Hi, I'd like us to make our own 96-well semi-skirted PCR plate for 0.2 mL tubes' worth of liquid. The labs we supply run small reactions in them, typically 25 µL, and bin the plate after one run. Plan on 2 million a year, and aim for €0.40 or less each, packed.

It has to work with what the labs already own. Pipettes and cycler blocks use the 8 × 12 grid at 9.00 mm. The block holes take a standard 0.2 mL tube: it hangs on a 17° cone (included angle), 6.0 mm across at 11 mm above its tip. Hole mouths go up to 6.4 mm, and some blocks have a top face wider than the plate. Heated lids need a total height of 20.5 to 23 mm and press with up to 300 N at 105 °C, while the block cycles up to 95 °C. People close the wells with film, or with cap strips made for a 5.5 mm bore whose plugs go in 2.5 mm. A capped well must still take the full 0.2 mL. Instrument trays follow the ANSI/SLAS 1 footprint, 127.76 × 85.48 mm; stay inside it, but no more than 4 mm under. Keyed trays have a triangular block with 6 mm legs in the A12 corner.

When the block changes temperature, a 25 µL reaction should make 60% of the change within 6 seconds. Nothing may leak at 95 °C. Some labs autoclave plates empty, once, at 121 °C. Robots grip the sides with about 10 N on 20 mm pads, and we need room on a side for a 20 × 4.5 mm barcode, plus printed row letters and column numbers. Keep it under 22 g. Plates ship stacked in tens and have to come apart by hand, and come out of the block by hand after a run.

---

**What the block and lid decide**

Much of the well's outside is given: a 17° cone, 6.0 mm across at 11 mm above the tip, on a 9 mm grid. The cones must be the only downward stop. If the tips or the skirt land first, the cones lose contact with the metal and the reactions lag.

The lid gives the main load: 300 N over 96 wells is 3.1 N each. I want that force to run straight down from the top of the well through its wall into the block, so the web between wells need not be stiff. That settles the first layout question. A rigid frame carrying softer wells would stay flatter, but it needs a second material and a second shot. With the load going down the wells, one moulding will do, and at €0.40 I want one material and no joining.

Thermoforming a sheet would be cheaper still. But each well is about 20 mm deep and 5.5 mm wide, nearly four times as deep as wide, and a drawn sheet would thin unpredictably just where I need an even wall. So the plate is injection moulded.

Polystyrene softens near the lid's temperature. Polycarbonate survives the autoclave, but the plate comes to about 21 cm³, which at 1.2 g/cm³ is 25 g and over the limit. Medical polypropylene at 0.9 g/cm³ gives 19 g, stands 121 °C unloaded, and flows well into thin walls. I tint it a translucent blue.

**How thin the cone must be**

25 µL of water holds about 0.105 J/K. It wets about 28 mm² of cone that touches the block. Through 0.25 mm of polypropylene at 0.2 W/mK, that area passes 0.022 W/K, so the time constant is 4.7 s and 60% of a step takes 4.3 s. A 0.5 mm wall would fill more easily, but by the same sum, even with the liquid standing higher and wetting more cone, it takes about 7 s and misses the target. I choose 0.25 mm.

The wall is strong enough. Its section near the top of the cone is 4.4 mm², so the lid puts 0.7 MPa on it, which hot polypropylene can carry. The round tip has a 0.3 mm floor at its centre, little more than the cone the melt is packed through.

Above the cone the neck drafts outward at 1° and the bore at 0.5°, leaving 0.33 to 0.39 mm of wall. The last 0.6 mm below the deck flares out, which strengthens the junction and leads melt into the neck. The bore reaches 5.5 mm at 1 mm below the top, then opens to a 6.0 mm mouth to guide a cap plug. A plug 2.5 mm deep leaves about 0.30 mL beneath it. The total height is 20.7 mm, near the low end of what lids accept, which keeps the core pins under four bore diameters long.

**Keeping the wells shut at 95 °C**

Air sealed at room temperature and heated to 95 °C, plus water vapour, gives about 1.1 bar above atmosphere. Over a 6.0 mm mouth that lifts the film with 0.11 × 28.3 = 3.1 N, just level with the lid's share. A 6.5 mm mouth would see 3.7 N, more than the lid's share, so 6.0 mm is as wide as I go.

A flat deck with plain holes is the simplest sealing face, but 300 N spread over it gives only 0.04 MPa. I raise a rim round each well instead, 0.8 mm above the deck and about 8 mm across. After its 0.3 mm crest radius, a flat land 0.65 mm wide remains. All 96 lands add up to about 1,300 mm², so the lid presses at 0.23 MPa before the vapour takes its share. The rim's foot blends into the deck with another 0.3 mm radius.

**A skirt held between a barcode and a block**

The skirt hangs from the deck's edge, and its height is bounded both ways. On a wide block with 6.4 mm mouths, the seated cones put the block's face 12.34 mm above the tips. A skirt 7 mm high, measured from the deck's top, ends at 12.9 mm and clears the face by 0.56 mm. If the cones come out 0.05 mm small in diameter, 0.39 mm is left. An 8 mm skirt would land before the cones seat. Going shorter costs label room: between the deck's rounded edge and the foot bead, 7 mm leaves 5.2 mm of flat wall, while 6 mm would leave 4.2 mm, too little for the barcode.

Deck and skirt are both 1 mm thick. At 1.5 mm they would add about 4 g and break the mass limit. A gripper touches the lower edge first, 6 mm below the deck's underside. With 10 N on a 20 mm pad, the skirt's root sees 60 N·mm over 3.3 mm³, or 18 MPa, below polypropylene's yield at room temperature even if no neighbouring wall helps.

The deck is 124 × 83 mm. With draft and a foot bead 0.6 mm proud and 1.3 mm high, the plate measures 125.6 × 84.6 mm at the bottom. The A12 corner is cut by 6.3 mm, which grows to 6.8 mm legs at the foot, so it passes the tray's 6 mm key even when pushed hard into that corner. There is one shallow recess in each end and two in each long side, 1.1 mm deep; the two on a side leave about 27 mm of flat between them for the label.

**Getting melt into 96 thin tips**

At 2 million a year a hot-runner tool pays, and it leaves no runner to trim or regrind. One central gate would be the cheapest feed, but the corner wells lie 59 mm from it while the nearest lie 6.4 mm away. Far tips would start to freeze while near ones pack. A gate for every well means 96 nozzles at 9 mm pitch. I use six valve gates, each amid a field of 4 × 4 wells, so no well centre is more than 19.1 mm from one. Each gate sits in a dimple 0.2 mm deep, so any mark has 1 mm of height before it reaches the sealing plane. A pad under each dimple keeps the deck at 1 mm.

The tool opens in a straight pull, with no slides. One half forms the bores, rims, deck top and outer skirt; the other forms the outside of the wells and the inside of the skirt. They part at the skirt's lower edge, 7.8 mm below the sealing plane, so flash cannot spoil a seal. Air trapped in each tip escapes round a vent pin, which leaves a 1.1 mm flat.

The plate shrinks onto 96 core pins, so it has to be pushed off evenly. Ejector pins bear on the deck between and around the wells and leave 111 marks, 2.6 mm across and 0.05 mm deep, all clear of the rims. No release agent is allowed near the samples.

There are no bought parts in the plate and nothing to assemble. It is moulded, taken out by robot, cooled flat, checked for rim level and leaks, printed, stacked and bagged. The user adds film or caps.

**Check against the brief**

- Grid, cone and height: met as drawn, at 9.00 mm, 17° with 6.0 mm at 11 mm, and 20.7 mm. Pitch after shrinkage is to be measured on first mouldings.
- Cones seat first on wide blocks: met, with 0.56 mm to spare, or 0.39 mm with small cones.
- Lid load: 0.7 MPa in the cone wall; creep at 105 °C is to be tested.
- Capacity and caps: met, about 0.30 mL under a plug in a 5.5 mm bore.
- Footprint and key: met, 2.2 and 0.9 mm under the footprint, with 6.8 mm corner legs.
- Thermal response: 4.3 s worked for the wall alone. Contact with the block and mixing in the liquid add to it, so this is to be tested.
- No leaks at 95 °C: to be tested. A 300 N lid only just balances the vapour; under a lighter lid the adhesive must carry the difference. The lightest lid in use is still to be asked of the labs, and the film's hold on the rim at 95 °C worked out for it before release.
- Autoclave: the material suits it; flatness afterwards is to be tested.
- Gripping: met with the pads on flat wall, at 18 MPa against a yield of about 30 MPa at room temperature; a pad that straddles a recess's edge is to be tested.
- Barcode and print: met, with 5.2 mm of flat skirt height and at least 4.1 mm of deck margin.
- Mass: met, 19 g.
- Stacking: plates nest cone in bore at 10.4 mm pitch, with no stop. After a 10 N press, at a friction of 0.3, they part at 3.5 N at the top of a stack and about 4 N at the bottom, with the other hand holding the plate below. To be tested.
- Removal from the block: to be tested. At a friction of 0.2 the cones lock, and lifting all of them at once after a 300 N lid takes 300 × (0.2 − 0.149) / (0.2 + 0.149), about 44 N. Users should ease up one end first. Polypropylene also grows more than aluminium, by about 0.4 mm at the corner wells over 70 °C, so corners may cling.
- Cost: not costed, so €0.40 isn't shown; tool, material, moulding, checks, printing and packing have to be priced first. One material, one shot, no runner and no assembly serve it.

One more trade-off: with a short skirt, the plate stands on its well tips on a bare bench, so it needs a rack for filling.

design.py (build123d, millimetres) builds the pieces and their assembly, and ends with product, the parts list, where each made piece names the folder of its shop programs. Its other words: bodies: what moves as one, the first standing still; order: each copy with the way it comes from, and how far; carries: the load of its use; yearly: how many are made in a year; spec: the ratings, loads, sizes and flows of such a product.

FILE: design.py
from math import cos, radians, tan

from build123d import *


# Well grid at the ANSI/SLAS 4 pitch, centred on the deck; A1 is at the back left
COLUMNS, ROWS, PITCH = 12, 8, 9

# Well outside: the standard 0.2 mL PCR tube, which seats by its cone in a cycler block
HEIGHT = 20.7
SHOULDER_D = 6
CONE_H = 11  # the cone bears with the tip 0.3 or more off the floor of the block's hole
CONE_ANGLE = 17  # included
TIP_FLAT = 0.1  # taken off the round tip, where the mould's vent pin ends
NECK_DRAFT = 1
FLARE_H = 0.6  # thickens the neck into the deck and leads the melt in

# Well inside: takes the plugs of 0.2 mL cap strips
BORE_D = 5.5
MOUTH_D = 6  # at 95 C the vapour lifts the film here with less force than the lid puts on the rim
LEAD_IN_H = 1
BORE_DRAFT = 0.5
CONE_WALL = 0.25  # thin, to pass heat
FLOOR = 0.3  # little thicker than the cone that it is packed through

# Sealing rims
RIM_D, RIM_H, RIM_DRAFT = 7.8, 0.8, 10
RIM_R = 0.3  # rounds the crest, and the foot into the deck

# Deck and half skirt, inside the ANSI/SLAS 1 footprint
DECK_L, DECK_W = 124, 83
WALL = 1  # deck and skirt
SKIRT_H = 7  # clears a block with 6.4 mouths, the widest, by over 0.5, so that undersize cones still seat first
SKIRT_DRAFT = 1.5
FOOT_W, FOOT_H, FOOT_R = 0.6, 1.3, 0.3
CUT_CORNER = 6.3  # key at A12
CORNER_R, EDGE_R = 1.5, 0.5
ROOT_R = 0.3  # between deck and skirt, inside

# Recesses in the skirt: one in each end, two in each long side
RECESS_DEPTH, RECESS_ANGLE = 1.1, 30
END_RECESS_L = 30
SIDE_RECESS_L, SIDE_RECESS_PITCH = 25, 52.5

# Ejector marks on the deck, at the corners of each well's square
EJECTOR_D = 2.6
EJECTOR_DEPTH = 0.05

# Gate dimples in the deck, one amid each field of 4 x 4 wells, each over a pad that keeps the wall
GATE_FIELD = 4
DIMPLE_D, DIMPLE_DEPTH, DIMPLE_DRAFT = 3.6, 0.2, 70
PAD_D = 4.5

DECK_Z = HEIGHT - RIM_H
UNDER_Z = DECK_Z - WALL
SKIRT_Z = DECK_Z - SKIRT_H
GATE_GRID = GATE_FIELD * PITCH, GATE_FIELD * PITCH, COLUMNS // GATE_FIELD, ROWS // GATE_FIELD


def slope(angle):
    return tan(radians(angle))


def skirt_plan(grow):
    """The skirt's outline at its lower edge, moved outward by grow."""
    with BuildSketch() as plan:
        Rectangle(DECK_L, DECK_W)
        chamfer(plan.vertices().group_by(Axis.X)[-1].sort_by(Axis.Y)[-1], CUT_CORNER)
        inward = dict(rotation=90, align=(Align.CENTER, Align.MIN), mode=Mode.SUBTRACT)
        with PolarLocations(DECK_L / 2, 2):
            Trapezoid(END_RECESS_L, RECESS_DEPTH, RECESS_ANGLE, **inward)
        with GridLocations(SIDE_RECESS_PITCH, 0, 2, 1), PolarLocations(DECK_W / 2, 2, start_angle=90):
            Trapezoid(SIDE_RECESS_L, RECESS_DEPTH, RECESS_ANGLE, **inward)
        fillet(plan.vertices(), CORNER_R)
        offset(amount=SKIRT_H * slope(SKIRT_DRAFT) + grow)
    return plan.sketch


def round_end(r, z):
    """The arc that closes a well's cone, of radius r at height z, with a sphere."""
    sweep = 90 - CONE_ANGLE / 2
    radius = r / slope(sweep / 2)
    return CenterArc((0, z + radius), radius, -90, sweep)


def well_outline():
    """Half the outline of one well: tip, cone, neck and rounded sealing rim."""
    tip = round_end(SHOULDER_D / 2 - (CONE_H + TIP_FLAT) * slope(CONE_ANGLE / 2), -TIP_FLAT)
    neck_z = UNDER_Z - FLARE_H
    neck_r = SHOULDER_D / 2 + (neck_z - CONE_H) * slope(NECK_DRAFT)
    rim_foot = RIM_D / 2 + RIM_H * slope(RIM_DRAFT) + RIM_R * slope((90 - RIM_DRAFT) / 2)
    with BuildSketch() as outline:
        with BuildLine():
            add(tip)
            blend = CenterArc((rim_foot, DECK_Z + RIM_R), RIM_R, -90, RIM_DRAFT - 90)
            Polyline(tip @ 1, (SHOULDER_D / 2, CONE_H), (neck_r, neck_z), blend @ 0)
            Polyline(blend @ 1, (RIM_D / 2, HEIGHT), (0, HEIGHT), tip @ 0)
        make_face()
        fillet(outline.vertices().group_by(Axis.Y)[-1].sort_by(Axis.X)[-1], RIM_R)
        split(bisect_by=Plane.ZX)
    return outline.sketch


def well_inside():
    """The room in one well: round floor, cone, bore and lead-in."""
    cone, draft = slope(CONE_ANGLE / 2), slope(BORE_DRAFT)
    throat_z = HEIGHT - LEAD_IN_H
    floor_r = SHOULDER_D / 2 - (CONE_H - FLOOR) * cone - CONE_WALL / cos(radians(CONE_ANGLE / 2))
    rise = (BORE_D / 2 - (throat_z - FLOOR) * draft - floor_r) / (cone - draft)  # to where the cone meets the bore
    floor = round_end(floor_r, FLOOR)
    with BuildPart() as room:
        with BuildSketch(Plane.XZ):
            with BuildLine():
                add(floor)
                Polyline(floor @ 1, (floor_r + rise * cone, FLOOR + rise), (BORE_D / 2, throat_z),
                         (MOUTH_D / 2, HEIGHT), (0, HEIGHT), floor @ 0)
            make_face()
        revolve(axis=Axis.Z)
    return room.part


def make_plate(outline=well_outline()):
    # One well, solid
    with BuildPart() as well:
        with BuildSketch(Plane.XZ):
            add(outline)
        revolve(axis=Axis.Z)

    with BuildPart() as plate:
        # Deck and skirt, with the foot bead
        with BuildSketch(Plane.XY.offset(SKIRT_Z)):
            add(skirt_plan(FOOT_W))
        extrude(amount=FOOT_H, taper=SKIRT_DRAFT)
        fillet(plate.edges().group_by(Axis.Z)[-1], FOOT_R)
        with BuildSketch(Plane.XY.offset(SKIRT_Z)):
            add(skirt_plan(0))
        extrude(amount=SKIRT_H, taper=SKIRT_DRAFT)
        fillet(plate.edges().group_by(Axis.Z)[-1], EDGE_R)

        # Open underside
        with BuildSketch(Plane.XY.offset(SKIRT_Z)):
            add(skirt_plan(-WALL))
        extrude(amount=SKIRT_H - WALL, taper=SKIRT_DRAFT, mode=Mode.SUBTRACT)
        fillet(plate.edges(Select.LAST).group_by(Axis.Z)[-1], ROOT_R)

        # Wells
        with GridLocations(PITCH, PITCH, COLUMNS, ROWS):
            add(well.part)
            add(well_inside(), mode=Mode.SUBTRACT)

        # Ejector marks
        with BuildSketch(Plane.XY.offset(DECK_Z)):
            with GridLocations(PITCH, PITCH, COLUMNS + 1, ROWS + 1):
                Circle(EJECTOR_D / 2)
        extrude(amount=-EJECTOR_DEPTH, mode=Mode.SUBTRACT)

        # Gate dimples, in place of six of the ejector marks, and their pads
        with BuildSketch(Plane.XY.offset(DECK_Z)), GridLocations(*GATE_GRID):
            Circle(DIMPLE_D / 2)
        extrude(amount=-DIMPLE_DEPTH, taper=DIMPLE_DRAFT, mode=Mode.SUBTRACT)
        with BuildSketch(Plane.XY.offset(UNDER_Z)), GridLocations(*GATE_GRID):
            Circle(PAD_D / 2)
        extrude(amount=-DIMPLE_DEPTH, taper=DIMPLE_DRAFT)
    return plate.part


if __name__ == "__main__":
    plate = make_plate()
    assembly = Compound(children=[
        Location((0, 0, 0)) * plate,  # Plate-1
    ])

WEIGHT = 0.19  # N, empty
LID_LOAD, STACK_LOAD = 300, 10  # N: the cycler's lid; a hand that presses a stack together
ON_BLOCK, ON_PP = 0.2, 0.3  # friction of the cones
A1_RIM = [-(COLUMNS - 1) * PITCH / 2 - (RIM_D + MOUTH_D) / 4, (ROWS - 1) * PITCH / 2, HEIGHT]
GRIP = [0, -DECK_W / 2, DECK_Z - SKIRT_H / 2]


def pull_off(load, friction):
    """The force that lifts the plate after load has wedged its cones, which lock themselves."""
    cone = slope(CONE_ANGLE / 2)
    return round(WEIGHT + load * (friction - cone) / (friction + cone), 1)


def act(name, mate, at, by, curve, source="estimate from usual values"):
    """One step of routine work; curve: travel in mm against the hand's force in N."""
    return {"act": name, "mate": mate, "from": 0, "to": curve[-1][0], "grip": "Plate-1", "at": at,
            "by": by, "curve": curve, "source": source}


product = {
    "name": "96-well semi-skirted PCR plate, 0.2 mL",
    "yearly": 2000000,
    "pieces": {"Plate": {"folder": "plate", "material": "PP medical", "finish": "translucent #5fb4e5 plastic"}},
    "bodies": {"plate": ["Plate-1"]},
    "order": [{"put": ["Plate-1"]}],
    # The cycler's lid presses each rim with 3.1 N and the block bears each cone; given as one load
    "carries": [{"on": ["Plate-1"], "newtons": LID_LOAD}],
    "spec": {
        "size": [125.6, 84.6, HEIGHT],
        "grams": 19,
        "mates": [["Plate-1", "pitch 9"], ["Plate-1", "tube 0.2"]],
        "wetted": ["Plate-1"],
        "meets": ["water", "ethanol", "autoclave"],
        "range_c": [-20, 121],  # 105 in use; 121 once, empty and unloaded
        "bar": 1.1,  # in a sealed well at 95 C
        "rcf": 2000,  # in a carrier that supports every well
        "acts": [
            act("plate grip", "gripper", GRIP, ["skirt walls"], [[0, 0], [0.3, 10]]),
            # Plates nest cone in mouth; the other hand holds the plate below
            act("lift", "plate stack", GRIP, ["weight", "cones wedged in the plate below"],
                [[0, 0], [0.1, pull_off(STACK_LOAD, ON_PP)], [0.5, WEIGHT], [15, WEIGHT]], "worked"),
            act("press film on", "adhesive film", A1_RIM, ["adhesive"], [[0, 0], [0.05, 5], [0.1, 25]]),
            act("strip cap", "0.2 mL cap strip", A1_RIM, ["plug in the bore"],
                [[0, 0], [LEAD_IN_H, 2], [1.5, 20], [2.4, 12], [2.5, 30]]),  # for each cap
            act("plate in nest", "0.2 mL cycler block", GRIP, ["cones bedding in the block"],
                [[0, -WEIGHT], [9.6, -WEIGHT], [9.7, 2]]),
            # All cones at once; easing one end up first takes less
            act("pull plate from block", "0.2 mL cycler block", GRIP, ["cones wedged in the block"],
                [[0, 0], [0.3, pull_off(LID_LOAD, ON_BLOCK)], [1, WEIGHT], [15, WEIGHT]], "worked"),
            act("seal peel", "adhesive film", A1_RIM, ["adhesive"], [[0, 0], [4, 7], [103, 7], [107, 0]]),
        ],
    },
}
